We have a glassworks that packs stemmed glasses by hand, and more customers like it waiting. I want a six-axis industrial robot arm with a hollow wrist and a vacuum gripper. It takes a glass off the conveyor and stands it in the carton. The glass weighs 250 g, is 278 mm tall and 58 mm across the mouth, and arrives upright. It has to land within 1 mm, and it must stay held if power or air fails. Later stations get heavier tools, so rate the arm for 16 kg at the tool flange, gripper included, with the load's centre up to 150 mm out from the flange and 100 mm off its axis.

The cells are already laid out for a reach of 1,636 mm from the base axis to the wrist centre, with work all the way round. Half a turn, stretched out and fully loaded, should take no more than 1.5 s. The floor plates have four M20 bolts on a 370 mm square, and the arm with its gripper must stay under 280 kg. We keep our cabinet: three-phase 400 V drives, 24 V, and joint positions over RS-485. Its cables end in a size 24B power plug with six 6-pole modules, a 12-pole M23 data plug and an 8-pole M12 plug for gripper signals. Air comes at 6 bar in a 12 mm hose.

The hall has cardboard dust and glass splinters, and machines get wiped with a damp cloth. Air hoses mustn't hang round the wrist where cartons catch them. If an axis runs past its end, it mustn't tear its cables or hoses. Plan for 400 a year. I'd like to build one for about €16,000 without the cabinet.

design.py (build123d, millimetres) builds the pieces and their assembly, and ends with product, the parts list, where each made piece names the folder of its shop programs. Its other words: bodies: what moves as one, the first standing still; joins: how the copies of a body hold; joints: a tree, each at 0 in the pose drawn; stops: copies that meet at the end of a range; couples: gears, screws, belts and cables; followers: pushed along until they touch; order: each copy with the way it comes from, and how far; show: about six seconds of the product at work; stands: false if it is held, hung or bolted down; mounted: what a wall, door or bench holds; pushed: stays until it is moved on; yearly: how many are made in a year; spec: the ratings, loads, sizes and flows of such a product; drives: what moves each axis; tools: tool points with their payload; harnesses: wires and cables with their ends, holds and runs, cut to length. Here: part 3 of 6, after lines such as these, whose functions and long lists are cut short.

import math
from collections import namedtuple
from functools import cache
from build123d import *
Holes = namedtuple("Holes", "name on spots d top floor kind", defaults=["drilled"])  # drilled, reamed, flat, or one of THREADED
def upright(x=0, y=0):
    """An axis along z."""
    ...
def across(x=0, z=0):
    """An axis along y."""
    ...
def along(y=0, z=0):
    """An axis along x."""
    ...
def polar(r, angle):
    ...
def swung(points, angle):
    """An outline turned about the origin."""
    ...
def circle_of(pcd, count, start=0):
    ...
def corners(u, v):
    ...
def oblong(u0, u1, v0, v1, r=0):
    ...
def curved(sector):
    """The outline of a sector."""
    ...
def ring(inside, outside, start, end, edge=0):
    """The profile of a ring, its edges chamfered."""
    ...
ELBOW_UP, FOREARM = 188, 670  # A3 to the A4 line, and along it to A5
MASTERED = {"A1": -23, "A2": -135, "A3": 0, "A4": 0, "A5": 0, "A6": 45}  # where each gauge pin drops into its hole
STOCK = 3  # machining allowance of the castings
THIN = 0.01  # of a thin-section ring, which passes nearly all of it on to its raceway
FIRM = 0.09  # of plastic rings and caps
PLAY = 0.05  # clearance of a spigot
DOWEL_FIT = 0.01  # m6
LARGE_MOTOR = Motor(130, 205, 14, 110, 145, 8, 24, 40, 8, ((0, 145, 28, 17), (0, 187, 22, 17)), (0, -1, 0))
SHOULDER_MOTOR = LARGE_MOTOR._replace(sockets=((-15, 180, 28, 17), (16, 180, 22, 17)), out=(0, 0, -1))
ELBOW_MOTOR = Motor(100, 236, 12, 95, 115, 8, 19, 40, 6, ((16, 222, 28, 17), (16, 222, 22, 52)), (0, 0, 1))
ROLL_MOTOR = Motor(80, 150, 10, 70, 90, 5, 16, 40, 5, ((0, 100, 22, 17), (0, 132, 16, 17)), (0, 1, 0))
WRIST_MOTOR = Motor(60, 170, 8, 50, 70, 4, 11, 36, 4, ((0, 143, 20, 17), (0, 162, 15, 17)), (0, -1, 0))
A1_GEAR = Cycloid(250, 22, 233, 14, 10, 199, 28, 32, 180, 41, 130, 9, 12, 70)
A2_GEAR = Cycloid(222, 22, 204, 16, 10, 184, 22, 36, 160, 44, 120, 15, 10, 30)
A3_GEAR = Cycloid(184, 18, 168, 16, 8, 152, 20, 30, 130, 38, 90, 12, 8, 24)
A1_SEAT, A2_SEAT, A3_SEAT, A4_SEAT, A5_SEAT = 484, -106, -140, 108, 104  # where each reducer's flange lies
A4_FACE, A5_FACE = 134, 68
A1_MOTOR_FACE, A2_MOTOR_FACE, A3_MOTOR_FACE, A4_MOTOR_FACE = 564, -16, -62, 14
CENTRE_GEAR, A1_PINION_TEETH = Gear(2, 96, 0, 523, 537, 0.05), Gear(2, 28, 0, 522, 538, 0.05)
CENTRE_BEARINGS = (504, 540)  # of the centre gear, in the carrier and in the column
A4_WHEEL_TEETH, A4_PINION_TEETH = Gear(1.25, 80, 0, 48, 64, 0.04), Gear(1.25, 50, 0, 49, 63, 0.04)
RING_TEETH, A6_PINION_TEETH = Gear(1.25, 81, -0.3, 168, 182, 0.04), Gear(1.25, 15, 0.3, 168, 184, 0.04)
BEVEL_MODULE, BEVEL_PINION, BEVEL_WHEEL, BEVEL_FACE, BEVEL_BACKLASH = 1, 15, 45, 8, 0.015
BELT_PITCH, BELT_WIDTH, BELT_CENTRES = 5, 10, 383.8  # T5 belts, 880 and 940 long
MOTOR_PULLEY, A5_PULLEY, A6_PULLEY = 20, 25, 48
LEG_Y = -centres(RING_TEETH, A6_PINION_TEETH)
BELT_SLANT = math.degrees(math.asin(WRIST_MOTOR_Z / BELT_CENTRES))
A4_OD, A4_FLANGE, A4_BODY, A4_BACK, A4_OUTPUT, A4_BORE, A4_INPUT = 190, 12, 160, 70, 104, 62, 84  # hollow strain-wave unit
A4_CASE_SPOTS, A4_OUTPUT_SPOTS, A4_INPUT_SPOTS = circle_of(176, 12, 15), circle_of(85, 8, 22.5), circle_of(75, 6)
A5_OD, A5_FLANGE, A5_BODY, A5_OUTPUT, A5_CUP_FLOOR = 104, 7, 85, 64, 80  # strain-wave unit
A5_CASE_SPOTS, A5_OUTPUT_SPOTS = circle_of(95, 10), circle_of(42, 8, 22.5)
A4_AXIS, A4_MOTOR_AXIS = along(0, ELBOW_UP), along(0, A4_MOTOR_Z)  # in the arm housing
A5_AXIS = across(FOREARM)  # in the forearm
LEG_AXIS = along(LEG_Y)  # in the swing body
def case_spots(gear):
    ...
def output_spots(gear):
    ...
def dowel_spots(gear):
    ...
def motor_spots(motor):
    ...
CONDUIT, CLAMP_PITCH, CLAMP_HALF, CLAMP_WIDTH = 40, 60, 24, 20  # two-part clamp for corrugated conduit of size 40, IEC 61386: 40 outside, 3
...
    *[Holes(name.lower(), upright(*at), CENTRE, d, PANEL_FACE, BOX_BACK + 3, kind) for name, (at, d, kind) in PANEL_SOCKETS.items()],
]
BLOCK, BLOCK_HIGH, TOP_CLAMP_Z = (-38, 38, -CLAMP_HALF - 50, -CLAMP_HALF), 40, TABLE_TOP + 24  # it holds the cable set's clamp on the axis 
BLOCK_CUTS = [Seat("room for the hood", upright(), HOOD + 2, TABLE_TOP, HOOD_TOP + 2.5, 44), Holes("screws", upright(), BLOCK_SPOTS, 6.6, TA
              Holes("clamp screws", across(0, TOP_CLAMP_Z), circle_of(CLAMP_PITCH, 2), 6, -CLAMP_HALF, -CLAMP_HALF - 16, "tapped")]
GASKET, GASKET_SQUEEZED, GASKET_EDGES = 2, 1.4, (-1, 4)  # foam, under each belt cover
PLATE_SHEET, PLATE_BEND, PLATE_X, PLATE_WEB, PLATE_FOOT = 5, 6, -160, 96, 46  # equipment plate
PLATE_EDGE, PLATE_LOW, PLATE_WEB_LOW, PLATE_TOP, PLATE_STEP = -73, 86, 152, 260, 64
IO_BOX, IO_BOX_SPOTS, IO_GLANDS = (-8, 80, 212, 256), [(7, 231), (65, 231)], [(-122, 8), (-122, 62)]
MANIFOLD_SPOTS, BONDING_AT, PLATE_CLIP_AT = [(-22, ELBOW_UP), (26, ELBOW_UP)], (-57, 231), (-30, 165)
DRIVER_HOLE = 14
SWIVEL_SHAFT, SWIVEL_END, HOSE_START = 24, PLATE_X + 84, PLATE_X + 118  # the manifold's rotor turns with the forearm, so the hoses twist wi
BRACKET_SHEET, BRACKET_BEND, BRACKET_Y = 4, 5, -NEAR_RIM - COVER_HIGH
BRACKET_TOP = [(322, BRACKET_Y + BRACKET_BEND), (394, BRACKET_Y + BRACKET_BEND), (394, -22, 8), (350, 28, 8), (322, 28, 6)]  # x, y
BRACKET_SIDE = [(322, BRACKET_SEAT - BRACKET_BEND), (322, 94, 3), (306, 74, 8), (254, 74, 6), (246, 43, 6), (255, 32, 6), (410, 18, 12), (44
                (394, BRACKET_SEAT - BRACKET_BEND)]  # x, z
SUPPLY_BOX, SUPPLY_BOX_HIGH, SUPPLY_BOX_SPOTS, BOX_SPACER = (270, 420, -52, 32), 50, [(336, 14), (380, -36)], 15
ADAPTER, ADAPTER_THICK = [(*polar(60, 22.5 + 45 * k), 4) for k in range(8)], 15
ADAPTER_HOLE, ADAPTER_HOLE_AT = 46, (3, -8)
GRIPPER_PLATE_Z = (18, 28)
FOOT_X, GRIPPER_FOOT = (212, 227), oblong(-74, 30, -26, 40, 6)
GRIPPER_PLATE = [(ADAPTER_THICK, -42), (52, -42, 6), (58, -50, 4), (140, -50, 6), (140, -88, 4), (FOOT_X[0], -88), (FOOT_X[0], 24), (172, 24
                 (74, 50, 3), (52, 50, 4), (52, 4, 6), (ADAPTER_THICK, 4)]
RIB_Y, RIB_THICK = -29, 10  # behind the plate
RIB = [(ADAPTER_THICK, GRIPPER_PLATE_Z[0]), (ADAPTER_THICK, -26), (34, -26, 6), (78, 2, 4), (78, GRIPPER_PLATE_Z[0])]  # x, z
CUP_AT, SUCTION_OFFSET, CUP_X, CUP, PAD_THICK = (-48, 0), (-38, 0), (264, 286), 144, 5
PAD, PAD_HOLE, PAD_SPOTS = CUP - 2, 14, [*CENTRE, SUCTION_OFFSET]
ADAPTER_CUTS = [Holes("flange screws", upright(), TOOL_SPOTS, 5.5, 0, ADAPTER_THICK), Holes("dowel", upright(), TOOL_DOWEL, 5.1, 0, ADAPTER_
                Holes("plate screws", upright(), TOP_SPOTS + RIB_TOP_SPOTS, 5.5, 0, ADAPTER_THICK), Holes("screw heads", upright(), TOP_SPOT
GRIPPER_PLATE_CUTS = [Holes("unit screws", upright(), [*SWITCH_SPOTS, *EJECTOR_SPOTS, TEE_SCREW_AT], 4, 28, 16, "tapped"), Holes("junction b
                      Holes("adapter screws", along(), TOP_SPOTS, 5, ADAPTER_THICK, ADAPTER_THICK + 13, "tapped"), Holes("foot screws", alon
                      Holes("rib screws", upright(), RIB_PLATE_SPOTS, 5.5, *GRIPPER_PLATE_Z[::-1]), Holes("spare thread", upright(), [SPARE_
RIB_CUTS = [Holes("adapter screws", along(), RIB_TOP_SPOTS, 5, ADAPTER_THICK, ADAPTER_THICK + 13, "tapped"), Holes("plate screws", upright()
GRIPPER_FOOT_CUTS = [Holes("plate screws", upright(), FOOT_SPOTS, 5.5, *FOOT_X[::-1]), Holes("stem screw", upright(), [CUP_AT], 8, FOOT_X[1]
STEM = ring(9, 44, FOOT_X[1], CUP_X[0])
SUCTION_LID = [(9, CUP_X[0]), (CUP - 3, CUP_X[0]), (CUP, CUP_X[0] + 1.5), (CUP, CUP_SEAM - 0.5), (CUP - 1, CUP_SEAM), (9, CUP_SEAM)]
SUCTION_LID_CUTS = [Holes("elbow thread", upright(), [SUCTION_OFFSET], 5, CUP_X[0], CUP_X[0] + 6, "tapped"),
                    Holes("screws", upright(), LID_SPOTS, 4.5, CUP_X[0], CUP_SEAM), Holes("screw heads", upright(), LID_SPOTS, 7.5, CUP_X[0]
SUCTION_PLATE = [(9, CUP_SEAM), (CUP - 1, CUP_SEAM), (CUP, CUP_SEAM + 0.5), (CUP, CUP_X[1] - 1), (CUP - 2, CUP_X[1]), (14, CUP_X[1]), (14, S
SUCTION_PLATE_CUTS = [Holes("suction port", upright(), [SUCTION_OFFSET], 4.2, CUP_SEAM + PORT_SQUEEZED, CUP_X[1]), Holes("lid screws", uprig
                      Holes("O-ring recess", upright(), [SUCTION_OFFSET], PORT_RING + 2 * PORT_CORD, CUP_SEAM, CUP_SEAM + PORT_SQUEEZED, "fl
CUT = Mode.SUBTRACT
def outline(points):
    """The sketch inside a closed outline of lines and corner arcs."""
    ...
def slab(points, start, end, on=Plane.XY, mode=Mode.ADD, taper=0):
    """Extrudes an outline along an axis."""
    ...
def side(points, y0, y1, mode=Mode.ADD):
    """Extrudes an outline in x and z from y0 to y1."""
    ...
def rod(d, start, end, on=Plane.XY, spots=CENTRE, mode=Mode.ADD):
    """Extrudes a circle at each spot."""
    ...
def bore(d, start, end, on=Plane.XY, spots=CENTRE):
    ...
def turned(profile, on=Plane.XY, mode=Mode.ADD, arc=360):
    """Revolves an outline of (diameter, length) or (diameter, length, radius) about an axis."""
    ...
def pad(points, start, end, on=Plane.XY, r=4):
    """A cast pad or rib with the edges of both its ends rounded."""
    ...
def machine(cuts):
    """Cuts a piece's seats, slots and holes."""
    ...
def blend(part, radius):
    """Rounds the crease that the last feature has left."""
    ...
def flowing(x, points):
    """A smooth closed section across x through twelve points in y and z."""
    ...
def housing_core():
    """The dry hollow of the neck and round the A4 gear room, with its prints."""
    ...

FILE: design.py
@cache
def housing_casting():
    with BuildPart() as housing:
        loft([flowing(x, points) for x, points in HOUSING_SECTIONS.items()])
        slab([(A4_MOTOR_FACE - STOCK, -63), (A4_MOTOR_FACE - STOCK, 130), (-90, 130), (-90, -63)], 0, 320, mode=CUT)  # room for the A4 motor
        side(oblong(-100, 100, 0, ELBOW_MOTOR.side / 2 + 4), A3_MOTOR_FACE + STOCK, 130, CUT)  # and for the A3 motor
        bore(ELBOW_MOTOR.spigot + 22, A3_MOTOR_FACE + STOCK, 130, across())  # and for the tools that cut its pilot
        turned([(0, A3_SEAT - STOCK), (A3_GEAR.od, A3_SEAT - STOCK), (A3_GEAR.od + 2, -104, 100), (172, A3_MOTOR_FACE + STOCK, 10), (0, A3_MOTOR_FACE + STOCK)], across())
        add(pad(HOUSING_PAD, 52, PAD_FACE, along(), 3))
        add(pad(ARM_CLAMP_WEDGE, ARM_CLAMP_FACE.origin.Z - 39, ARM_CLAMP_FACE.origin.Z + 39, r=2))
        bore(DRUM_BORE + 8, HOUSING_FRONT, 120, A4_AXIS)
        rod(DRUM_BORE, HOUSING_FRONT, A4_SEAT + STOCK, A4_AXIS)
        add(pad(A3_LUG, 104, 168, Plane.XZ))
        add(pad(swung(GAUGE_EAR, 180 - MASTERED["A3"]), A3_GAUGE_SEAT - GAUGE_EAR_THICK, A3_GAUGE_SEAT + STOCK, A3_GAUGE_AXIS))
        bore(A3_GEAR.od + 10, A3_SEAT - STOCK, -170, across())
        turned([(0, -150), (146, -150), (144, -88, 3), (46, -88), (46, -58), (0, -58)], across(), CUT)  # A3 gear room
        turned([(0, 0), (68, 0), (68, 30), (GEAR_ROOM, 30), (GEAR_ROOM, 60), (154, 60), (154, 120), (0, 120)], A4_AXIS, CUT)  # A4 gear room
        turned([(0, 0), (64, 0), (64, 30), (PINION_ROOM, 30), (PINION_ROOM, 71, 3), (0, 71)], A4_MOTOR_AXIS, CUT)
        add(housing_core(), mode=CUT)
    return housing.part


def make_arm_housing():
    with BuildPart() as housing:
        add(housing_casting())
        machine(HOUSING_CUTS + HOUSING_JIG_HOLES)
    return housing.part


def flipped(points, way):
    """An outline of the near beam, for the near (-1) or the far (1) one."""
    return [(p[0], -way * p[1], *p[2:]) for p in points]


def forearm_section(x, wide, high, belly, r, shoulder, grow=0):
    wide, high, belly, r, shoulder, corner = [size + grow for size in (wide, high, belly, r, shoulder, 16)]
    return along().offset(x) * outline([(-wide, -belly, r), (wide, -high, corner), (wide, high, shoulder), (-wide, high, corner)])


def window_outline(grow=0):
    """The A6 motor's window, in x and z."""
    start, end, sill = ROOT_WALL + STOCK + 4 - grow, WINDOW_END + grow, WINDOW_SILL - grow
    return [(start, 120), (start, sill, 26 + grow), (end, sill, 62 + grow), (end + 10, 120)]


def window_frame(way):
    """The raised rim round a motor's window."""
    with BuildPart() as frame:
        loft([forearm_section(*sizes, FRAME_HIGH) for sizes in FOREARM_SECTIONS])
        side(flipped(window_outline(FRAME_WIDE - 1), way), -130, 130, Mode.INTERSECT)
        blend(frame, 4)
        side(flipped(window_outline(-1), way), -130, 130, CUT)
        blend(frame, 4)
        side(oblong(ROOT, CROTCH, -130, 130), way * 88, way * 130, CUT)
    return frame.part


@cache
def forearm_casting():
    with BuildPart() as arm:
        loft([forearm_section(*sizes) for sizes in FOREARM_SECTIONS])
        slab(CROTCH_OUTLINE, -120, 120, mode=CUT)
        blend(arm, CROTCH_EDGE)
        turned([(0, DRAIN_SEAT - 22), (36, DRAIN_SEAT - 22), (31, DRAIN_SEAT, 1.5), (0, DRAIN_SEAT)], DRAIN_AXIS)
        add(pad(NEAR_GUSSET, 6, 50, r=3))
        turned([(0, ROOT - STOCK), (202, ROOT - STOCK), (202, ROOT_WALL + STOCK, 4), (0, ROOT_WALL + STOCK)], along())
        for way, inner, rim in ((-1, NEAR_INNER, NEAR_RIM), (1, FAR_INNER, FAR_RIM)):
            side(flipped(beam_outline(-1), way), way * inner, way * rim)
        turned([(0, -NEAR_INNER), (116, -NEAR_INNER, 4), (117, -NEAR_RIM, 1), (0, -NEAR_RIM)], A5_AXIS)
        turned([(0, 89), (104, 89, 2), (106, 97, 3), (122, 99, 5), (122, FAR_RIM, 3), (0, FAR_RIM)], A5_AXIS)
        add(pad([(700, -38, 6), (FOREARM_LUG_X, -11, 6), (FOREARM_LUG_X, 11, 6), (700, 38, 6)], -FOREARM_LUG_Y - 10, -FOREARM_LUG_Y + 10, Plane.XZ, 2))
        turned([(0, FOREARM_LUG_Y - 12), (16, FOREARM_LUG_Y - 12, 1), (18, FOREARM_LUG_Y - 9), (0, FOREARM_LUG_Y - 9)], across(FOREARM + A5_GAUGE_R))
        slab(centred(BRACKET_PAD, 46, 19, 9), 84, BRACKET_SEAT + STOCK)
        for way, rim in ((-1, NEAR_RIM), (1, FAR_RIM)):
            side(flipped(window_outline(), way), -way * 130, way * (rim - MOTOR_WALL - STOCK), CUT)
            add(window_frame(way))
        loft([forearm_section(*sizes) for sizes in MOTOR_ROOM], mode=CUT)
        for way, rim in ((-1, NEAR_RIM), (1, FAR_RIM)):
            side(flipped(beam_outline(4), way), way * (rim - BELT_ROOM), way * rim, CUT)
            for (x, z), low in zip(COVER_POSTS, (0, COVER_GROOVE)):
                rod(12, way * (rim - BELT_ROOM), way * (rim + COVER_HIGH - COVER_WALL - low - COVER_STANDOFF + 2), across(x, -way * z))
        side(oblong(FOREARM + A5_STOP_R - 6, FOREARM + COVER_END - 2, -12, 12, 4), NEAR_BEARING, -NEAR_RIM)
        bore(64, ROOT - STOCK, ROOT_WALL + STOCK, along())
        bore(CABLE_HOLE, ROOT - STOCK, ROOT_WALL + STOCK, along(*CABLE_HOLE_AT))
        bore(FUNNEL_BORE - 6, CROTCH - 12, CROTCH + 20, along())
        bore(20, 0, DRAIN_SEAT + 10, DRAIN_AXIS)
        bore(58, -NEAR_RIM, -NEAR_INNER, A5_AXIS)
        bore(79, 80, FAR_RIM, A5_AXIS)
    return arm.part


def make_forearm():
    with BuildPart() as arm:
        add(forearm_casting())
        machine(FOREARM_CUTS + FOREARM_JIG_HOLES)
    return arm.part

@cache
def swing_casting():
    with BuildPart() as swing:
        turned([(0, NOSE_BACK), (NOSE - 4, NOSE_BACK, 6), (NOSE, 200, 100), (NOSE, NOSE_FACE + STOCK), (0, NOSE_FACE + STOCK)], along())
        turned([(0, HUB_PLUG_SEAT - STOCK), (LEG, HUB_PLUG_SEAT - STOCK), (LEG, 170, 150), (LEG - 12, 211, 18), (0, 211)], LEG_AXIS)
        blend(swing, 10)
        turned([(0, NEAR_CHEEK[0] - STOCK), (52, NEAR_CHEEK[0] - STOCK), (54, NEAR_CHEEK[0]), (CHEEK, NEAR_CHEEK[0], 2), (CHEEK, -78, 8), (40, -56), (0, -56)], across())
        blend(swing, 9)
        turned([(0, FAR_CHEEK[0]), (CHEEK - 2, FAR_CHEEK[0], 5), (CHEEK, FAR_CHEEK[1], 2), (0, FAR_CHEEK[1])], across())
        add(pad(FAR_LEG, -FAR_CHEEK[0] - 21, -FAR_CHEEK[0] - 1, Plane.XZ))
        blend(swing, 6)
        turned([(0, -80), (24, -80), (20, LEG_PLUG_SEAT - 2), (0, LEG_PLUG_SEAT - 2)], across(LEG_PLUG_X))
        blend(swing, 2)
        turned([(0, 44), (24, 44), (20, CHEEK_PLUG_SEAT + 2), (0, CHEEK_PLUG_SEAT + 2)], upright(0, CHEEK_PLUG_Y))
        blend(swing, 2)
        turned([(0, 56), (20, 56), (16, A5_GAUGE_SEAT - GAUGE_REACH, 2), (0, A5_GAUGE_SEAT - GAUGE_REACH)], across(A5_GAUGE_R))  # under the mastering pin
        blend(swing, 2)
        for way in (-1, 1):
            side(flipped(NOSE_FLAT, way), -36, 36, CUT)
        turned([(0, 2), (LEG + 2, 2, 0.9), (LEG + 2, 6, 0.9), (0, 6)], LEG_AXIS.offset(HUB_PLUG_SEAT))  # bead
        for angle in CHEEK_MARKS:
            add(pad(swung(oblong(44, CHEEK / 2 + 3, -2.5, 2.5, 2), angle), 79, -NEAR_CHEEK[0] - 2.5, Plane.XZ, 1.5))
        turned([(0, 110), (60, 110), (63, 139), (76, 139, 1.5), (76, 169), (99, 169, 2), (99, 230), (0, 230)], along(), CUT)  # its step keeps the flange liner in
        turned([(0, A5_FACE + 2 + STOCK), (A5_BODY - STOCK, A5_FACE + 2 + STOCK, 3), (A5_BODY - STOCK, 90), (0, 90)], across(), CUT)
    return swing.part


def make_swing_body():
    with BuildPart() as swing:
        add(swing_casting())
        machine(SWING_CUTS + SWING_JIG_HOLES)
    return swing.part


# ---------------------------------------------------------------- turned pieces and gears

def tooth_half_angle(radius, module, teeth, shift, backlash):
    """Half the angle that an involute tooth of 20 degrees takes at a radius."""
    pitch, pressure = module * teeth / 2, math.radians(20)
    rolled = math.acos(min(1, pitch * math.cos(pressure) / radius))
    thick = module * (math.pi / 2 + 2 * shift * math.tan(pressure)) - backlash
    return thick / (2 * pitch) + math.tan(pressure) - pressure - math.tan(rolled) + rolled


def cut_teeth(gear):
    top, root = tip(gear) / 2 + 0.1, tip(gear) / 2 - 2.25 * gear.module
    low = max(root + 0.25 * gear.module, gear.module * gear.teeth / 2 * math.cos(math.radians(20)))
    flank = [polar(r, 180 / gear.teeth - math.degrees(tooth_half_angle(r, gear.module, gear.teeth, gear.shift, gear.backlash))) for r in (low, (low + top) / 2, top)]
    other = [(x, -y) for x, y in flank]
    with BuildSketch() as gap:
        with BuildLine():
            ThreePointArc(flank)
            ThreePointArc(other)
            Line(flank[2], other[2]) if flank[2][0] > top - 0.09 else Polyline(flank[2], (top + 0.2, 0), other[2])
            Polyline(flank[0], (root, 0.7 * flank[0][1]), (root, 0.7 * other[0][1]), other[0])
        make_face()
    extrude([Pos(0, 0, gear.start) * Rot(0, 0, 360 * (k + 0.5) / gear.teeth) * gap.face() for k in range(gear.teeth)], amount=gear.end - gear.start, dir=(0, 0, 1), mode=CUT)


def keyway_top(d, key):
    """DIN 6885: from a hub's axis to the floor of its keyway."""
    return d / 2 + {4: 1.8, 5: 2.3, 6: 2.8, 8: 3.3}[key]


def cut_keyway(d, key, start, end):
    slab(oblong(0, keyway_top(d, key), -key / 2, key / 2), start, end, mode=CUT)


def round_piece(profile, cuts=(), gear=None, motor=None, groove=None):
    """A revolved outline, then its groove, keyway, holes and teeth."""
    with BuildPart() as piece:
        turned(profile)
        if groove:
            turned(ring(*groove), mode=CUT)
        if motor:
            cut_keyway(motor.shaft, motor.key, min(p[1] for p in profile), max(p[1] for p in profile))
        machine(cuts)
        if gear:
            cut_teeth(gear)
    return piece.part


def make_cable_tube():
    return round_piece(CABLE_TUBE)


def make_a1_pinion():
    return round_piece(A1_PINION, A1_PINION_HOLES, A1_PINION_TEETH, LARGE_MOTOR)


def make_a4_pinion():
    return round_piece(A4_PINION, A4_PINION_HOLES, A4_PINION_TEETH, ROLL_MOTOR)


def make_a4_wheel():
    return round_piece(A4_WHEEL, A4_WHEEL_CUTS, A4_WHEEL_TEETH)


def make_a4_hub():
    return round_piece(A4_HUB, [*A4_HUB_CUTS, A4_PIN_SEAT, *A4_HUB_HOLES])


def make_hose_funnel():
    return round_piece(FUNNEL, FUNNEL_HOLES)


def make_a5_cover():
    return round_piece(A5_COVER, A5_COVER_CUTS, groove=A5_COVER_GROOVE)


def make_a5_shaft():
    return round_piece(A5_SHAFT, A5_SHAFT_CUTS, groove=A5_SHAFT_GROOVE)


def make_cross_shaft():
    return round_piece(CROSS_SHAFT, CROSS_SHAFT_CUTS + CROSS_SHAFT_HOLES)


def make_trunnion():
    return round_piece(TRUNNION, TRUNNION_CUTS)


def make_pinion_shaft():
    return round_piece(PINION_SHAFT, PINION_SHAFT_CUTS + PINION_SHAFT_HOLES, A6_PINION_TEETH)


def make_ring_gear():
    return round_piece(RING_GEAR, gear=RING_TEETH)


def make_flange():
    return round_piece(FLANGE, FLANGE_CUTS + FLANGE_HOLES)


def make_nose_cap():
    return round_piece(NOSE_CAP, NOSE_CAP_CUTS)


def make_flange_liner():
    return round_piece(FLANGE_LINER)


def make_hub_plug():
    return round_piece(HUB_PLUG, HUB_PLUG_HOLES)


def make_stem():
    return round_piece(STEM)


def make_suction_plate():
    return round_piece(SUCTION_PLATE, SUCTION_PLATE_CUTS)


def make_suction_lid():
    return round_piece(SUCTION_LID, SUCTION_LID_CUTS)


def make_seal_sleeve():
    return round_piece(SEAL_SLEEVE, SEAL_SLEEVE_CUTS)


def make_leg_sleeve():
    with BuildPart() as sleeve:
        add(round_piece(LEG_SLEEVE, LEG_SLEEVE_HOLES, groove=LEG_SLEEVE_GROOVE))
        for d, start, end in LEG_LANDS:
            turned(ring(d, d + 4, start, end), upright(0, ECCENTRIC), CUT)
    return sleeve.part


def make_cable_hood():
    return round_piece(CABLE_HOOD, CABLE_HOOD_HOLES)


def make_hose_tube():
    return round_piece(ring(HOSE_TUBE - 2 * HOSE_TUBE_WALL, HOSE_TUBE, *HOSE_TUBE_ENDS), HOSE_TUBE_HOLES)


# ---------------------------------------------------------------- covers, sheet and plate

def cover_form(wall):
    """The belt cover's outside, or with a wall its inside; z counts from its rim."""
    high = COVER_HIGH - wall
    with BuildPart() as form:
        slab(beam_outline(wall), 0, high, taper=4)
        fillet(form.faces().sort_by(Axis.Z)[-1].edges(), 17 - wall)
        turned([(0, high - 3), (84 - wall, high - 3), (44 - wall, high + 5, 50), (0, high + 5)], upright(FOREARM))  # dome over the pulley
        x, z = COVER_POSTS[1]
        groove = Pos(x, z) * Rot(0, 0, -BELT_SLANT)
        loft([groove * Pos(0, 0, level) * outline(oblong(-140 - r, r, -r, r, r)) for level, r in ((high - COVER_GROOVE, 7 + wall / 5), (high + 1, 18 + wall / 5))], mode=CUT)
    return form.part


@cache
def make_belt_cover():
    with BuildPart() as cover:
        add(cover_form(0))
        add(cover_form(COVER_WALL), mode=CUT)
        slab(beam_outline(-1), 0, GASKET_SQUEEZED, mode=CUT)
        bore(5.5, 0, 2 * COVER_HIGH, spots=COVER_POSTS)
    return cover.part


@cache
def make_cover_gasket():
    return flat_piece(beam_outline(GASKET_EDGES[0]), 0, GASKET, [], [beam_outline(GASKET_EDGES[1])])


def drum_lip_angle():
    """Where the rolled shell ends and the bend of a lip begins, from the seam."""
    return math.degrees(math.asin((DRUM_GAP + 2 * DRUM_SHEET) / (DRUM_BORE / 2 + 2 * DRUM_SHEET)))


def make_upper_drum():
    inner, outer, high, angle = DRUM_BORE / 2, DRUM_BORE / 2 + DRUM_SHEET, DRUM_GAP + DRUM_SHEET, drum_lip_angle()
    flat = polar(outer + DRUM_SHEET, angle)[0]
    with BuildPart() as drum:
        with BuildSketch(along().offset(HOUSING_FRONT)):
            with BuildLine():
                for way in (1, -1):
                    ends = [polar(r, 90 - way * (90 - angle)) for r in (inner, outer)]
                    Polyline((way * flat, DRUM_GAP), (way * DRUM_LIP, DRUM_GAP), (way * DRUM_LIP, high), (way * flat, high))
                    RadiusArc((way * flat, DRUM_GAP), ends[0], way * 2 * DRUM_SHEET)
                    RadiusArc((way * flat, high), ends[1], way * DRUM_SHEET)
                for r in (inner, outer):
                    CenterArc((0, 0), r, angle, 180 - 2 * angle)
            make_face()
        extrude(amount=DRUM_END - HOUSING_FRONT, dir=(1, 0, 0))
        bore(4.5, 0, 2 * high, spots=DRUM_SCREWS)
        bore(5.5, 0, outer + 1, upright(DRUM_POLE_X))
    return drum.part


def make_lower_drum():
    """Drawn like the upper half, and fitted the other way up."""
    with BuildPart() as drum:
        add(make_upper_drum())
        for x0, x1, start, end in DRUM_NOTCHES:
            slab([(0, 0), polar(140, start - 180), polar(140, end - 180)], x0, x1, along(), CUT)
    return drum.part


def flat_piece(points, start, end, cuts, windows=()):
    with BuildPart() as plate:
        slab(points, start, end)
        for window in windows:
            slab(window, start, end, mode=CUT)
        machine(cuts)
    return plate.part


def centred(at, wide, high, r):
    return oblong(at[0] - wide / 2, at[0] + wide / 2, at[1] - high / 2, at[1] + high / 2, r)


def make_drag_stop():
    with BuildPart() as stop:
        slab(curved(DRAG_STOP), DRAG_FLOOR, DRAG_SHOE_TOP)
        slab(DRAG_POST, DRAG_SHOE_TOP, DRAG_FLOOR + DRAG_HIGH)
        machine([buffer_thread(face) for face in DRAG_FACES])
    return stop.part


def make_drag_keeper():
    return flat_piece(curved(KEEPER), *KEEPER_Z, KEEPER_CUTS)


def make_loop_guard():
    with BuildPart() as guard:
        slab(curved(GUARD), GUARD_BACK, GUARD_FACE)
        bore(CLEARANCE_HOLE[6], GUARD_BACK, GUARD_FACE, spots=GUARD_SPOTS)
    return guard.part


def make_panel_gasket():
    return flat_piece(PANEL_REBATE, 0, PANEL_GASKET, [], [PANEL_WINDOW])


def make_a2_front_stop():
    return flat_piece(FRONT_STOP, FRONT_STOP_TOP, FRONT_STOP_BACK, [*FRONT_STOP_CUTS, *FRONT_STOP_HOLES])


def make_a4_stop():
    return flat_piece(A4_STOP, *A4_STOP_X, A4_STOP_CUTS + A4_STOP_HOLES)


def make_clamp_block():
    return flat_piece(oblong(*BLOCK), TABLE_TOP, TABLE_TOP + BLOCK_HIGH, BLOCK_CUTS)


def make_connector_panel():
    with BuildPart() as panel:
        add(flat_piece(PANEL, PANEL_FACE, BOX_BACK, PANEL_CUTS, [centred(POWER_SOCKET_AT, *POWER_WINDOW, 3)]))
        bore(6.6, PANEL_FACE, BOX_BACK, spots=PANEL_SPOTS)
    return panel.part


def make_resolver_board():
    with BuildPart() as board:
        slab(centred((0, 0), *BOARD, 0), 0, BOARD_THICK)
        bore(3.2, 0, BOARD_THICK, spots=BOARD_SPOTS)
    return board.part


def make_equipment_plate():
    t, r, front = PLATE_SHEET, PLATE_BEND, A4_MOTOR_FACE
    with BuildPart() as plate:
        slab([(front, PLATE_FOOT), (front, PLATE_WEB, r + t), (PLATE_X - t, PLATE_WEB, r + t), (PLATE_X - t, PLATE_EDGE), (PLATE_X, PLATE_EDGE), (PLATE_X, PLATE_WEB - t, r),
              (front - t, PLATE_WEB - t, r), (front - t, PLATE_FOOT)], PLATE_WEB_LOW, PLATE_TOP)
        slab([(PLATE_EDGE, PLATE_LOW, 5), (PLATE_STEP, PLATE_LOW, 5), (PLATE_STEP, PLATE_WEB_LOW), (PLATE_EDGE, PLATE_WEB_LOW)], PLATE_X - t, PLATE_X, along())
        bore(9, front - t, front, A4_AXIS, PLATE_SPOTS)
        bore(DRIVER_HOLE, PLATE_X - t, PLATE_X, A4_AXIS, PLATE_SPOTS)  # for the driver
        bore(6.6, PLATE_X - t, PLATE_X, along(), [*IO_BOX_SPOTS, *MANIFOLD_SPOTS, BONDING_AT])
        bore(6.6, PLATE_WEB - t, PLATE_WEB, across(*PLATE_CLIP_AT))
    return plate.part


def make_supply_bracket():
    t, r, y, z = BRACKET_SHEET, BRACKET_BEND, BRACKET_Y, BRACKET_SEAT
    with BuildPart() as bracket:
        slab(BRACKET_TOP, z, z + t)
        slab([(y - t, z - r), (y, z - r), (y, z, r), (y + r, z), (y + r, z + t), (y - t, z + t, r + t)], BRACKET_TOP[0][0], BRACKET_TOP[1][0], along())
        side(BRACKET_SIDE, y - t, y)
        bore(6.6, z, z + t, spots=BRACKET_SPOTS + SUPPLY_BOX_SPOTS)
        bore(5.5, y - t, y, across(*COVER_POSTS[0]))
    return bracket.part


def make_gripper_adapter():
    with BuildPart() as adapter:
        add(flat_piece(ADAPTER, 0, ADAPTER_THICK, ADAPTER_CUTS))
        bore(ADAPTER_HOLE, 0, ADAPTER_THICK, spots=[ADAPTER_HOLE_AT])
    return adapter.part


def make_gripper_plate():
    return flat_piece(GRIPPER_PLATE, *GRIPPER_PLATE_Z, GRIPPER_PLATE_CUTS)

def make_gripper_rib():
    with BuildPart() as rib:
        side(RIB, RIB_Y - RIB_THICK / 2, RIB_Y + RIB_THICK / 2)
        machine(RIB_CUTS)
    return rib.part


def make_gripper_foot():
    return flat_piece(GRIPPER_FOOT, *FOOT_X, GRIPPER_FOOT_CUTS)


def make_base_floor():
    with BuildPart() as sheet:
        rod(BASE_FLOOR, *BASE_FLOOR_Z)
        bore(CLEARANCE_HOLE[5], *BASE_FLOOR_Z, spots=BASE_FLOOR_SPOTS)
    return sheet.part


def make_suction_pad():
    with BuildPart() as disc:
        rod(PAD, 0, PAD_THICK)
        bore(PAD_HOLE, 0, PAD_THICK, spots=PAD_SPOTS)
    return disc.part


# ---------------------------------------------------------------- bought: servo motors

CLEARANCE_HOLE = {3: 3.4, 4: 4.5, 5: 5.5, 6: 6.6, 8: 9, 10: 11}
CENTRE_THREAD = 12  # depth of the M6 thread in the end of a large shaft


def socket_reach(motor):
    return min(24, motor.side / 5)


def socket_bend(motor, k):
    sideways, behind, _, rise = motor.sockets[k]
    return Vector(motor.side / 2 + rise, sideways, -behind)


@cache
def make_motor_case(motor):
    half, cap = motor.side / 2, -0.78 * motor.length
    tapped = motor is WRIST_MOTOR  # screwed from the belt's side
    with BuildPart() as case:
        slab(oblong(-half, half, -half, half, half / 4), -motor.flange, 0)
        turned(ring(0, motor.spigot, -1, 3, 0.5))
        for less, start, end in ((0.5, cap + 1, -motor.flange), (1.5, cap, cap + 1), (0.5, -motor.length, cap)):
            flat = half - less
            slab(oblong(-flat, flat, -flat, flat, 8) if tapped else [(*polar(flat / math.cos(math.pi / 8), 22.5 + 45 * k), 4) for k in range(8)], start, end)
        for k, (_, _, d, _) in enumerate(motor.sockets):
            bend = socket_bend(motor, k)
            rod(d - 2, half - 3, bend.X, along(bend.Y, bend.Z))
            turned([(0, -d / 2), (d, -d / 2, d / 3), (d, socket_reach(motor)), (0, socket_reach(motor))], Plane(bend, x_dir=(1, 0, 0), z_dir=motor.out))
        if tapped:  # the end cap's screws lie in notches at its corners
            screws = corners(half - 6, half - 6)
            bore(11, -motor.length, 4 - motor.length, spots=corners(half - 5, half - 5))
            rod(5.5, 1 - motor.length, 4 - motor.length, spots=screws)
            for spot in screws:
                slab(hexagon(2.5), 1 - motor.length, 2.5 - motor.length, upright(*spot), CUT)
        else:
            side(oblong(-15, 15, 10 - motor.length, cap - 2, 2), half - 1, half + 0.1)  # rating plate
        bore(motor.side - 12, 5 - motor.length, -motor.flange - 4)
        bore(motor.shaft + 4.06, -motor.flange - 4, 3)
        bore(motor.screw if tapped else CLEARANCE_HOLE[motor.screw], -motor.flange - 4 * tapped, 0, spots=motor_spots(motor))
    return case.part


@cache
def make_motor_stator(motor):
    return round_piece(ring(0.55 * motor.side, motor.side - 12, -0.52 * motor.length, -motor.flange - 8, 2))


@cache
def make_motor_brake(motor):
    return round_piece(ring(motor.shaft + 8, motor.side - 12, -0.75 * motor.length, -0.6 * motor.length))


@cache
def make_motor_resolver(motor):
    return round_piece(ring(motor.shaft + 4.06, 0.6 * motor.side, 5 - motor.length, -0.86 * motor.length))


@cache
def make_motor_rotor(motor):
    d, long, magnets, disc = motor.shaft + 4, motor.length, 0.55 * motor.side - 2, motor.side - 20
    end = motor.shaft - 0.01  # h6
    with BuildPart() as rotor:
        turned([(0, 6 - long), (d, 6 - long), (d, 0.3 - 0.6 * long), (disc, 0.3 - 0.6 * long), (disc, -0.58 * long), (d, -0.58 * long), (d, -0.5 * long), (magnets, -0.5 * long),
                (magnets, -motor.flange - 4.3), (d, -motor.flange - 4.3), (d, 3), (end, 3), (end, motor.shaft_length - 0.5), (motor.shaft - 1, motor.shaft_length), (0, motor.shaft_length)])
        slab(oblong(0, keyway_top(motor.shaft, motor.key) - 0.3, -motor.key / 2, motor.key / 2), 12, motor.shaft_length - 2)  # key
        if motor in (LARGE_MOTOR, SHOULDER_MOTOR, ELBOW_MOTOR):
            bore(6, motor.shaft_length - CENTRE_THREAD, motor.shaft_length)
    return rotor.part


# ---------------------------------------------------------------- bought: reducers, gears and belts

def crank_spots(gear):
    return circle_of((gear.output + gear.bore) / 2 - (0 if gear is A1_GEAR else 8), 3)


def sun(gear):
    """The pitch diameter of the pinion that drives a cycloidal reducer's crankshafts."""
    return 86 if gear is A1_GEAR else 0.6 * gear.bore


def disc_room(gear):
    return 10 - gear.below, gear.face - 22


def make_cycloid_case(gear):
    (low, high), wide = disc_room(gear), gear.output + 2
    with BuildPart() as case:
        turned([(wide, -gear.below), (gear.body - 2, -gear.below), (gear.body, 1 - gear.below), (gear.body, -9), (gear.body - 2 * CORD_SQUEEZED, -9), (gear.body - 2 * CORD_SQUEEZED, -5), (gear.body, -5), (gear.body, 0),
                (gear.od - 2, 0), (gear.od, 1), (gear.od, gear.flange, 1), (gear.body, gear.flange), (gear.body, gear.above, 1), (wide, gear.above), (wide, high), (wide - 8, high), (wide - 8, low), (wide, low)])
        bore(CLEARANCE_HOLE[gear.screw], 0, gear.flange, spots=case_spots(gear))
        if gear is A2_GEAR:
            bore(STOP_DOWEL + 2 * DOWEL_FIT, 0, gear.flange, spots=[(x, -y) for x, y in STOP_DOWEL_SPOTS])
            bore(7, gear.flange - 10, gear.flange, spots=circle_of(gear.pcd, 2, 360 / gear.screws))  # pin holes
    return case.part


def make_cycloid_carrier(gear):
    (low, high), seat = disc_room(gear), gear.output - 16.06
    with BuildPart() as carrier:
        turned([(gear.bore, high), (seat, high), (seat, high + 8.05), (gear.output, high + 8.05), (gear.output, gear.face - 1), (gear.output - 2, gear.face), (gear.bore, gear.face)])
        rod(0.13 * gear.output, low, high, spots=[(-x, y) for x, y in crank_spots(gear)])
        turned([(gear.bore, -gear.below), (gear.output, -gear.below), (gear.output, low - 8.05), (seat, low - 8.05), (seat, low), (gear.bore, low)])
        bore(14, -gear.below, low, spots=crank_spots(gear))
        bore(gear.output_screw, gear.face - 20, gear.face, spots=output_spots(gear))
        if gear is A1_GEAR:
            bore(96 - THIN, -gear.below, A1_SEAT - CENTRE_BEARINGS[0])  # the centre gear's lower bearing comes in the reducer
            bore(90, -gear.below, A1_SEAT - CENTRE_BEARINGS[0] + 0.5)
            bore(OIL_HOLE, high, gear.face, spots=[polar(OIL_WAY_R, -OIL_WAY_TURN)])
        else:
            bore(CARRIER_DOWEL, gear.face - CARRIER_DOWEL_LENGTH / 2 - 1, gear.face, spots=[(x, -y) for x, y in dowel_spots(gear)])
    return carrier.part


@cache
def make_cycloid_bearing(gear):
    """One of the two angular-contact main bearings."""
    return round_piece(ring(gear.output - 16, gear.output + 2, 0, 8))


@cache
def make_cycloid_disc(gear):
    (low, high), lobes, r = disc_room(gear), 39, gear.output / 2 - 5
    with BuildPart() as disc:
        with BuildSketch():
            with BuildLine():
                for k in range(2 * lobes):
                    ThreePointArc(*[polar(r + (-1) ** k * 1.3 * (step == 0.5), 180 * (k + step) / lobes) for step in (0, 0.5, 1)])
            make_face()
        extrude(amount=(high - low) / 2 - 1)
        bore(gear.bore + 6, 0, high - low)
        bore(20, 0, high - low, spots=crank_spots(gear))
        bore(0.13 * gear.output + 4, 0, high - low, spots=[(-x, y) for x, y in crank_spots(gear)])
    return disc.part


@cache
def make_cycloid_crank(gear):
    """A crankshaft with its spur gear."""
    (low, high), wheel, back = disc_room(gear), 2 * crank_spots(gear)[0][0] - sun(gear) - 1, -gear.below
    return round_piece([(0, back - 9), (wheel, back - 9), (wheel, back - 1), (14, back - 1), (14, low), (20, low), (20, high), (0, high)])


def make_cycloid_input(gear, motor, reach):
    """The input gear, which a screw draws onto the end of a motor's shaft; reach is from the motor's face to the reducer's seat."""
    hub, end = 40 if motor is SHOULDER_MOTOR else 30, reach - gear.below - 1
    with BuildPart() as shaft:
        turned([(motor.shaft, 4), (hub, 4), (hub, 42), (hub - 4, 45), (sun(gear), 45), (sun(gear), end), (CLEARANCE_HOLE[6], end), (CLEARANCE_HOLE[6], motor.shaft_length), (motor.shaft, motor.shaft_length)])
        cut_keyway(motor.shaft, motor.key, 3, 40)
    return shaft.part


def make_centre_gear():
    """It runs between two bearings, with a shoulder against each."""
    start, end, (low, high), seat = CENTRE_GEAR.start, CENTRE_GEAR.end, CENTRE_BEARINGS, 80 + THIN
    return round_piece([(72, low + 0.5), (seat, low + 0.5), (seat, low + 8), (85, low + 8), (sun(A1_GEAR), low + 9), (sun(A1_GEAR), start), (tip(CENTRE_GEAR), start), (tip(CENTRE_GEAR), end), (85, end), (85, high),
                        (seat, high), (seat, high + 9), (79, high + 9.5), (72, high + 9.5)], gear=CENTRE_GEAR)


def make_a4_reducer_case():
    """Circular spline and the outer ring of the crossed-roller bearing."""
    top = A4_SEAT + A4_FLANGE
    return round_piece([(70.06, A4_BACK), (A4_BODY - 2, A4_BACK), (A4_BODY, A4_BACK + 1), (A4_BODY, A4_SEAT), (A4_OD, A4_SEAT), (A4_OD, top), (A4_BODY, top), (A4_BODY, A4_FACE - 2, 2),
                        (A4_OUTPUT + 0.6, A4_FACE - 2), (A4_OUTPUT + 0.6, 126), (130.06, 126), (130.06, 110), (116, 110), (116, 78), (70.06, 78)],
                       [Holes("screws", upright(), A4_CASE_SPOTS, 6.6, A4_SEAT, top), Holes("threads", upright(), swung(A4_STOP_SPOTS, A4_STOP_TURN), 8, A4_STOP_X[0], A4_STOP_X[0] - 15)])


def make_a4_reducer_output():
    """Flexspline on the inner ring of the crossed-roller bearing."""
    return round_piece([(71, 110.05), (113, 110.05), (113, 80), (115, 80), (115, 110.05), (130, 110.05), (130, 125.95), (A4_OUTPUT, 125.95), (A4_OUTPUT, A4_FACE), (74, A4_FACE), (74, A4_FACE - 3), (71, A4_FACE - 3)],
                       [Holes("threads", upright(), A4_OUTPUT_SPOTS, 8, A4_FACE, A4_FACE - 21)])


def make_a4_wave_generator():
    return round_piece([(A4_BORE, A4_INPUT_END), (A4_INPUT - 1, A4_INPUT_END), (A4_INPUT, A4_INPUT_END + 0.5), (A4_INPUT, A4_BACK - 0.3), (70, A4_BACK - 0.3), (70, 78.3), (80, 78.3), (80, 81), (112, 81), (112, 98),
                        (70, 98), (70, 130), (A4_BORE, 130)], [Holes("threads", upright(), A4_INPUT_SPOTS, 4, A4_INPUT_END, A4_INPUT_END + 7.2)])


def make_a5_reducer_case():
    return round_piece([(A5_OUTPUT + 0.6, A5_FACE + 4), (A5_BODY - 2, A5_FACE + 4), (A5_BODY, A5_FACE + 5), (A5_BODY, A5_SEAT), (A5_OD, A5_SEAT), (A5_OD, A5_BACK), (65, A5_BACK), (65, 80),
                        (74.06, 80), (74.06, 74), (A5_OUTPUT + 0.6, 74)], [Holes("screws", upright(), A5_CASE_SPOTS, 4.5, A5_SEAT, A5_BACK)])


def make_a5_reducer_output():
    return round_piece([(23, A5_FACE), (A5_OUTPUT - 1, A5_FACE), (A5_OUTPUT, A5_FACE + 0.5), (A5_OUTPUT, 74.05), (74, 74.05), (74, 79.95), (A5_OUTPUT, 79.95), (A5_OUTPUT, A5_SEAT), (62, A5_SEAT),
                        (62, A5_CUP_FLOOR), (23, A5_CUP_FLOOR)], [Holes("screws", upright(), A5_OUTPUT_SPOTS, 6.6, A5_FACE, A5_CUP_FLOOR)])


def make_a5_wave_generator():
    low, high = WAVE_GENERATOR
    with BuildPart() as generator:
        turned([(12, low), (61, low, 0.5), (61, high, 0.5), (17, high), (17, A5_BEARINGS[1]), (12, A5_BEARINGS[1])])
        cut_keyway(12, KEY, low, A5_BEARINGS[1])
    return generator.part


def bevel_front(teeth, mate):
    """From the pitch cone's apex to the flat face inside the teeth."""
    r, z = BEVEL_MODULE * teeth / 2, BEVEL_MODULE * mate / 2
    return (1 - BEVEL_FACE / math.hypot(r, z)) * (z + 1.5 * math.sin(math.atan2(teeth, mate)))


def make_bevel_gear(teeth, mate, hub):
    """The pitch cone's apex is at the origin; the hub's outline runs toward +z, and back to the bore."""
    m, cone = BEVEL_MODULE, math.atan2(teeth, mate)
    r, z = m * teeth / 2, m * mate / 2
    toe, virtual = 1 - BEVEL_FACE / math.hypot(r, z), r / math.cos(cone)

    def heel(up, scale=1.0):
        return scale * 2 * (r + up * math.cos(cone)), scale * (z - up * math.sin(cone))

    flank = []
    for up in (-1.2, -0.5, 0, 0.5, 1.3):
        angle = math.pi * math.cos(cone) / teeth - tooth_half_angle(virtual + up * m, m, teeth / math.cos(cone), 0, BEVEL_BACKLASH)
        d, level = heel((virtual + up * m) * math.cos(angle) - virtual)
        flank.append(Vector(d / 2, (virtual + up * m) * math.sin(angle), level))
    section = flank + [Vector(p.X, -p.Y, p.Z) for p in flank[::-1]]
    gap = Solid.make_loft([Wire.make_polygon([p * scale for p in section]) for scale in (toe - 0.03, 1.05)], ruled=True)
    with BuildPart() as gear:
        turned([(hub[-1][0], bevel_front(teeth, mate)), heel(-1.5, toe), heel(m, toe), heel(m), heel(-1.5), (heel(-1.5)[0] - 0.1, hub[0][1]), *hub])
        add([Rot(0, 0, 360 * (k + 0.5) / teeth) * gap for k in range(teeth)], mode=CUT)
    return gear.part


def make_bevel_pinion():
    """Solid under its teeth; its hub runs in the inner bearing, and takes the cross shaft's end."""
    shoulder, end = LEG_Y - BEVEL_SHOULDER, LEG_Y - BEVEL_HUB_END
    with BuildPart() as pinion:
        add(make_bevel_gear(BEVEL_PINION, BEVEL_WHEEL, [(17.5, shoulder - 2.5), (17.5, shoulder), (BEVEL_HUB, shoulder), (BEVEL_HUB, end), (10.8, end), (10, end - 0.4), (10, shoulder), (0, shoulder)]))
        bore(CROSS_PIN, -BEVEL_HUB, BEVEL_HUB, along(0, LEG_Y - PINION_PIN_AT))
    return pinion.part


def make_bevel_wheel():
    end = LEG_BEARINGS[0]
    with BuildPart() as wheel:
        add(make_bevel_gear(BEVEL_WHEEL, BEVEL_PINION, [(22, 12.5), (22, end - 2), (18, end - 2), (18, end), (12.8, end), (12, end - 0.4)]))
        cut_keyway(12, KEY, 0, end)
    return wheel.part


def pitch_radius(teeth):
    return teeth * BELT_PITCH / (2 * math.pi)


@cache
def make_pulley(teeth, hole, recess=0):
    """T5 with two flanges; its hub is toward +z."""
    r = pitch_radius(teeth) - 0.5
    with BuildPart() as pulley:
        turned([(hole, 0), (2 * r + 4, 0), (2 * r + 4, 1), (2 * r, 1), (2 * r, 13), (2 * r + 4, 13), (2 * r + 4, 14), (24, 14), (24, PULLEY_LENGTH), (hole, PULLEY_LENGTH)])
        cut_keyway(hole, KEY, 0, PULLEY_LENGTH)
        if recess:
            bore(36, 0, recess)
        bore(3, 0, 13, across(0, PULLEY_SET_SCREW_AT))
        groove = outline([(r + 0.3, 1.7), (r - 1.8, 0.9), (r - 1.8, -0.9), (r + 0.3, -1.7)])
        extrude([Pos(0, 0, 1) * Rot(0, 0, 360 * k / teeth) * groove for k in range(teeth)], amount=12, mode=CUT)
    return pulley.part


def make_belt(teeth):
    """Round the motor's pulley at the origin and the driven one along x; drawn without its teeth."""
    with BuildPart() as belt:
        for out, mode in ((0.5, Mode.ADD), (-0.5, CUT)):
            small, large = pitch_radius(MOTOR_PULLEY) + out, pitch_radius(teeth) + out
            spread = math.asin((large - small) / BELT_CENTRES)
            near, far = small * (1 / math.cos(spread) - math.tan(spread)), large * (1 / math.cos(spread) + math.tan(spread))
            slab([(-small, -near, small), (BELT_CENTRES + large, -far, large), (BELT_CENTRES + large, far, large), (-small, near, small)], 2, 2 + BELT_WIDTH, mode=mode)
    return belt.part


# ---------------------------------------------------------------- bought: standard parts

HEAD = {3: (5.5, 2.5), 4: (7, 3), 5: (8.5, 4), 6: (10, 5), 8: (13, 6), 10: (16, 8), 12: (18, 10)}  # ISO 4762: head, key


def hexagon(flats):
    return circle_of(flats / math.cos(math.pi / 6), 6)


@cache
def make_cap_screw(d, length):
    head, key = HEAD[d]
    with BuildPart() as screw:
        turned([(0, -length), (d, -length), (d, 0), (head, 0), (head, 0.9 * d), (head - 0.2 * d, d), (0, d)])
        slab(hexagon(key), 0.45 * d, d, mode=CUT)
    return screw.part


@cache
def make_button_screw(length, d=5):
    """ISO 7380."""
    head, key = {5: (9.5, 3), 6: (10.5, 4), 8: (14, 5)}[d]
    with BuildPart() as screw:
        turned([(0, -length), (d, -length), (d, 0), (head, 0), (head, 0.55 * d, 0.48 * d), (0, 0.55 * d)])
        slab(hexagon(key), 0.16 * d, 0.6 * d, mode=CUT)
    return screw.part


@cache
def make_set_screw(d, length):
    """ISO 4026."""
    with BuildPart() as screw:
        turned([(0, -length), (0.7 * d, -length), (d, 0.15 * d - length), (d, 0), (0, 0)])
        slab(hexagon(d / 2), -d / 2, 0, mode=CUT)
    return screw.part


@cache
def make_lock_nut(d, flats, hexagon_high, high):
    """ISO 10511."""
    with BuildPart() as nut:
        slab(hexagon(flats), 0, hexagon_high)
        turned([(0, hexagon_high), (flats - 0.5, hexagon_high), (flats - 0.5, high, 0.6), (0, high)])
        bore(d, 0, high)
    return nut.part


@cache
def make_hexagon_part(flats, high, shank=0, length=0, hole=0, depth=0):
    """A standoff."""
    with BuildPart() as part:
        slab(hexagon(flats), 0, high)
        if shank:
            rod(shank, -length, 0)
        if hole:
            bore(hole, high - depth, high)
    return part.part


@cache
def make_ring(inside, outside, width, edge=0):
    """A washer, dowel or sealing ring."""
    return round_piece(ring(inside, outside, 0, width, edge))


@cache
def make_inner_ring(d, outside, width):
    return round_piece(ring(d, d + 0.32 * (outside - d), 0, width, 0.3))


@cache
def make_outer_ring(d, outside, width, sealed=True):
    """With the balls and seals, which stand back from its faces; an open bearing lets grease through between its balls."""
    inside, land = d + 0.32 * (outside - d) + 0.06, outside - 0.32 * (outside - d)
    gaps = [Holes("gaps", upright(), circle_of((d + outside) / 2, 8), 0.14 * (outside - d), 0, width)] * (not sealed)
    return round_piece([(inside, 0.3), (land, 0.3), (land, 0), (outside - 0.6, 0), (outside, 0.3), (outside, width - 0.3), (outside - 0.6, width), (land, width), (land, width - 0.3), (inside, width - 0.3)], gaps)


def make_needle_bearing():
    """HK 1516: its needles run on the shaft, and grease passes between them."""
    return round_piece(ring(15.025, 21, 0, 16, 0.3), [Holes("gaps", upright(), circle_of(17.5, 12), 1.4, 0, 16)])


def make_spring_pin(d, length):
    """ISO 8752, as fitted."""
    half, wall = length / 2, 0.2 * d
    with BuildPart() as pin:
        turned([(d - 2 * wall, -half), (d - wall, -half), (d, wall - half), (d, half - wall), (d - wall, half), (d - 2 * wall, half)])
        slab(oblong(-0.06 * d, 0.06 * d, -d, 0), -half, half, mode=CUT)
    return pin.part


EXTERNAL_CIRCLIP_T = 1  # ring thickness
EXTERNAL_CIRCLIP_LUG = 3.3  # height of the lugs, across the ring
EXTERNAL_CIRCLIP_B = 1.8  # ring's width opposite the gap
EXTERNAL_CIRCLIP_HOLE = 1.7  # plier holes
EXTERNAL_CIRCLIP_WIDE = 3.4  # width of a lug, along the ring
EXTERNAL_CIRCLIP_GROOVE = 11.5  # groove diameter
EXTERNAL_CIRCLIP_GAP = 3.3  # gap between the lugs, fitted


def make_external_circlip_ring():
    inner = EXTERNAL_CIRCLIP_GROOVE / 2  # it sits on the groove's floor
    across = EXTERNAL_CIRCLIP_GAP / 2 + EXTERNAL_CIRCLIP_WIDE / 2  # from the middle to a plier hole
    with BuildPart() as ring:
        with BuildSketch() as flat:
            with Locations((0, 0.2 * EXTERNAL_CIRCLIP_B)):
                Circle(inner + 0.8 * EXTERNAL_CIRCLIP_B)  # off centre: the ring thins towards its lugs
            with Locations((-across, -0.6 * inner), (across, -0.6 * inner)):
                Rectangle(EXTERNAL_CIRCLIP_WIDE, inner + EXTERNAL_CIRCLIP_LUG, align=(Align.CENTER, Align.MAX))
            Circle(inner + EXTERNAL_CIRCLIP_LUG, mode=Mode.INTERSECT)
            Circle(inner, mode=Mode.SUBTRACT)
            Rectangle(EXTERNAL_CIRCLIP_GAP, inner + 2 * EXTERNAL_CIRCLIP_LUG, align=(Align.CENTER, Align.MAX), mode=Mode.SUBTRACT)
            fillet(flat.vertices(), 0.15 * EXTERNAL_CIRCLIP_B)
            down = math.sqrt((inner + EXTERNAL_CIRCLIP_LUG - EXTERNAL_CIRCLIP_HOLE) ** 2 - across**2)
            with Locations((-across, -down), (across, -down)):
                Circle(EXTERNAL_CIRCLIP_HOLE / 2, mode=Mode.SUBTRACT)  # for the pliers
        extrude(amount=EXTERNAL_CIRCLIP_T)
    return ring.part


INTERNAL_CIRCLIP_T = 1.2  # ring thickness
INTERNAL_CIRCLIP_LUG = 4.8  # height of the lugs, across the ring
INTERNAL_CIRCLIP_B = 2.9  # ring's width opposite the gap
INTERNAL_CIRCLIP_HOLE = 2  # plier holes
INTERNAL_CIRCLIP_GROOVE = 29.4  # groove diameter
INTERNAL_CIRCLIP_GAP = 5.4  # gap between the lugs, fitted


def make_internal_circlip_ring():
    outer = INTERNAL_CIRCLIP_GROOVE / 2  # it presses on the groove's floor
    reach, across = outer - INTERNAL_CIRCLIP_LUG + INTERNAL_CIRCLIP_HOLE, INTERNAL_CIRCLIP_GAP / 2 + INTERNAL_CIRCLIP_HOLE  # a plier hole from the middle of the ring, and of the gap
    turn = math.asin(across / reach)
    with BuildPart() as ring:
        with BuildSketch() as flat:
            Circle(outer + INTERNAL_CIRCLIP_B)
            with Locations((0, -0.2 * INTERNAL_CIRCLIP_B)):
                Circle(outer - 0.8 * INTERNAL_CIRCLIP_B, mode=Mode.SUBTRACT)  # off centre: the ring thins towards its lugs
            with Locations(Location((0, 0, 0), (0, 0, math.degrees(turn)))):
                with Locations((-INTERNAL_CIRCLIP_GAP / 4, -outer)):
                    Rectangle(2 * INTERNAL_CIRCLIP_HOLE + INTERNAL_CIRCLIP_GAP / 2, 2 * INTERNAL_CIRCLIP_LUG)
            mirror(about=Plane.YZ)
            Circle(outer, mode=Mode.INTERSECT)
            Rectangle(INTERNAL_CIRCLIP_GAP, 2 * outer, align=(Align.CENTER, Align.MAX), mode=Mode.SUBTRACT)
            fillet(flat.vertices(), 0.2 * INTERNAL_CIRCLIP_B)
            with Locations(*[(side * across, -reach * math.cos(turn)) for side in (-1, 1)]):
                Circle(INTERNAL_CIRCLIP_HOLE / 2, mode=Mode.SUBTRACT)  # for the pliers
        extrude(amount=INTERNAL_CIRCLIP_T)
    return ring.part


@cache
def make_dowel(d, length):
    return make_ring(0, d + DOWEL_FIT, length, 0.1 * d)


def make_shaft_seal(d, outside, width):
    """DIN 3760; its open side is toward -z."""
    return round_piece([(d, 1), (d + 3, 1), (d + 4, width - 2), (outside - 3, width - 2), (outside - 3, 0), (outside - 1, 0), (outside, 1), (outside, width), (d + 2, width), (d, 3)])


def make_o_ring(gear):
    """In the groove of a reducer's pilot; the bore squeezes it by a fifth."""
    with BuildPart() as o_ring:
        with Locations((0, 0, -7)):
            Torus((gear.body + CORD) / 2 - CORD_SQUEEZED, CORD / 2)
    return o_ring.part


@cache
def make_face_o_ring(d, cord):
    with BuildPart() as o_ring:
        Torus((d + cord) / 2, cord / 2)
    return o_ring.part


@cache
def make_core_plug():
    """DIN 443. Its rim is 0.25 over the hole and springs in; drawn as fitted."""
    return round_piece([(CORE_HOLE - 3, 0), (CORE_HOLE + FIRM, 0), (CORE_HOLE + FIRM, 7, 2), (0, 7), (0, 5.5), (CORE_HOLE - 3, 5.5, 0.5)])


@cache
def make_key(length):
    with BuildPart() as key:
        slab(centred((0, 0), KEY, length, KEY / 2), KEY_FLOOR, KEY_FLOOR + KEY, along())
    return key.part


@cache
def make_screw_plug():
    """M10 x 1, with a seal let into its collar."""
    with BuildPart() as plug:
        turned([(0, -8), (PLUG_THREAD, -8), (PLUG_THREAD, 0), (14, 0), (14, 3, 0.5), (0, 3)])
        slab(hexagon(5), -2, 3, mode=CUT)
    return plug.part


@cache
def make_taper_plug():
    """DIN 906 M12 x 1.5; its thread is drawn without the taper."""
    with BuildPart() as plug:
        turned(ring(0, TAPER_PLUG, -10, 0, 0.9))
        slab(hexagon(6), -5, 0, mode=CUT)
    return plug.part


def make_cable_grommet():
    """Split, and drawn at its free size; its holes, one for each cable, are drawn as one."""
    low = HOOD_TOP - 10
    return round_piece([(BUNDLE + 4, low), (GROMMET - 2, low), (GROMMET + 2, low + 4), (GROMMET + 2, HOOD_TOP), (GROMMET + 8, HOOD_TOP), (GROMMET + 8, HOOD_TOP + 1.5), (BUNDLE, HOOD_TOP + 1.5), (BUNDLE, low + 4)])


@cache
def make_gauge_cartridge():
    """With its pin drawn back, 1 short of the next link; the gauge, screwed on in place of the cap, pushes it out."""
    tip_at = 1 - GAUGE_REACH
    return round_piece([(0, tip_at), (0.6, tip_at), (4, tip_at + 1.7), (4, tip_at + 4), (6.5, tip_at + 4), (6.5, -8), (GAUGE_THREAD, -8), (GAUGE_THREAD, 0), (14, 0), (14, 3), (12, 3), (12, 9, 2), (0, 9)])


def make_eye_bolt():
    """DIN 580 M12."""
    with BuildPart() as eye:
        turned([(0, -20.5), (12, -20.5), (12, 0), (30, 0), (28, 8, 2), (0, 9)])
        with Locations(Plane.XZ * Pos(0, 27.5) * Rot(0, 0, 90)):
            Torus(21, 6)
    return eye.part


@cache
def make_buffer():
    return round_piece([(0, -12), (6, -12), (6, 0), (25, 0), (23, BUFFER, 5), (0, BUFFER)])


@cache
def make_large_buffer():
    return round_piece([(0, -16), (8, -16), (8, 0), (LARGE_BUFFER_D, 0), (LARGE_BUFFER_D - 3, LARGE_BUFFER, 5), (0, LARGE_BUFFER)])


@cache
def make_core_hole_cap():
    return round_piece([(0, 0), (VENT - 4, 0), (VENT - 4, -7), (VENT - 1, -7), (VENT + FIRM, -6), (VENT + FIRM, 0), (VENT + 4, 0), (VENT + 4, 2, 1.5), (0, 2)])


def make_drain_cap():
    return round_piece([(0, -8), (19, -8), (20 + FIRM, -7), (20 + FIRM, 0), (28, 0), (28, 6, 5), (0, 6)])


@cache
def make_clamp_half(d):
    """It closes round a bundle along y, whose axis is at z = 0."""
    with BuildPart() as half:
        slab(centred((0, 0), CLAMP_PITCH + 14, CLAMP_WIDTH, 6), 0, CLAMP_HALF)
        bore(d, -CLAMP_WIDTH, CLAMP_WIDTH, across())
        bore(6.6, 0, CLAMP_HALF, spots=circle_of(CLAMP_PITCH, 2))
    return half.part


CLIP_REACH, CLIP_WALL = 18, 1.5


def clip_centre(d, foot, reach=CLIP_REACH):
    return reach, 0, foot + d / 2


@cache
def make_clip(d, foot, reach=CLIP_REACH):
    """A loop clip round a bundle along y; its screw goes through a foot of that height at the origin."""
    x, _, z = clip_centre(d, foot, reach)
    with BuildPart() as clip:
        rod(12, 0, foot)
        slab(oblong(0, x, -5.5, 5.5), foot - CLIP_WALL, foot)
        rod(d + 2 * CLIP_WALL - 0.2, -6, 6, across(x, z))
        bore(d, -6, 6, across(x, z + 0.05))
        bore(6.6, 0, foot)
    return clip.part


# ---------------------------------------------------------------- bought: sockets and the gripper's units

def make_power_socket():
    """A heavy-duty bulkhead housing with its insert; z points out of the panel."""
    wide, high = POWER_WINDOW
    with BuildPart() as socket:
        slab(centred((0, 0), 140, 43, 4), 0, 4)
        slab(centred((0, 0), wide + 8, 43, 4), 4, 28)
        slab(centred((0, 0), wide - 1, high - 1, 3), -12, 0)
        slab(centred((0, 0), wide, high, 3), 16, 28, mode=CUT)
        bore(4.5, 0, 4, spots=POWER_SOCKET_SPOTS)
    return socket.part


def make_panel_socket(d):
    with BuildPart() as socket:
        slab(hexagon(d + 5), 0, 4)
        turned([(0, -10), (d, -10), (d, 20), (d - 4, 20), (d - 4, 8), (0, 8)])
    return socket.part


def gland(d, length, on):
    """Adds a cable gland that stands on a plane."""
    slab(hexagon(d + 1), 0, 0.2 * length, on)
    rod(d - 4, 0.2 * length, 0.35 * length, on)
    slab(hexagon(d), 0.35 * length, 0.7 * length, on)
    turned([(0, 0.7 * length), (d - 1, 0.7 * length), (d - 1, length, 3), (0, length)], on)


def make_io_box():
    with BuildPart() as box:
        add(pad(oblong(*IO_BOX, 5), PLATE_X, PLATE_X + 60, along(), 2))
        for spot in IO_GLANDS:
            gland(22, 26, upright(*spot).offset(IO_BOX[3]))
        bore(6, PLATE_X, PLATE_X + 10, along(), IO_BOX_SPOTS)
    return box.part


def make_air_manifold():
    with BuildPart() as block:
        slab(oblong(-30, 34, ELBOW_UP - 13, ELBOW_UP + 13, 2), PLATE_X, PLATE_X + 26, along())
        turned(ring(0, 44, PLATE_X + 24, SWIVEL_END, 1), A4_AXIS)
        turned([(0, PLATE_X + 30), (32, PLATE_X + 30), (32, PLATE_X + 36), (SWIVEL_SHAFT + PLAY, PLATE_X + 36), (SWIVEL_SHAFT + PLAY, SWIVEL_END), (0, SWIVEL_END)], A4_AXIS, CUT)
        rod(20, 34, 64, across(PLATE_X + 13, ELBOW_UP))
        rod(18, ELBOW_UP - 26, ELBOW_UP, upright(PLATE_X + 13, 54))  # inlet elbow
        bore(6, PLATE_X, PLATE_X + 10, along(), MANIFOLD_SPOTS)
    return block.part
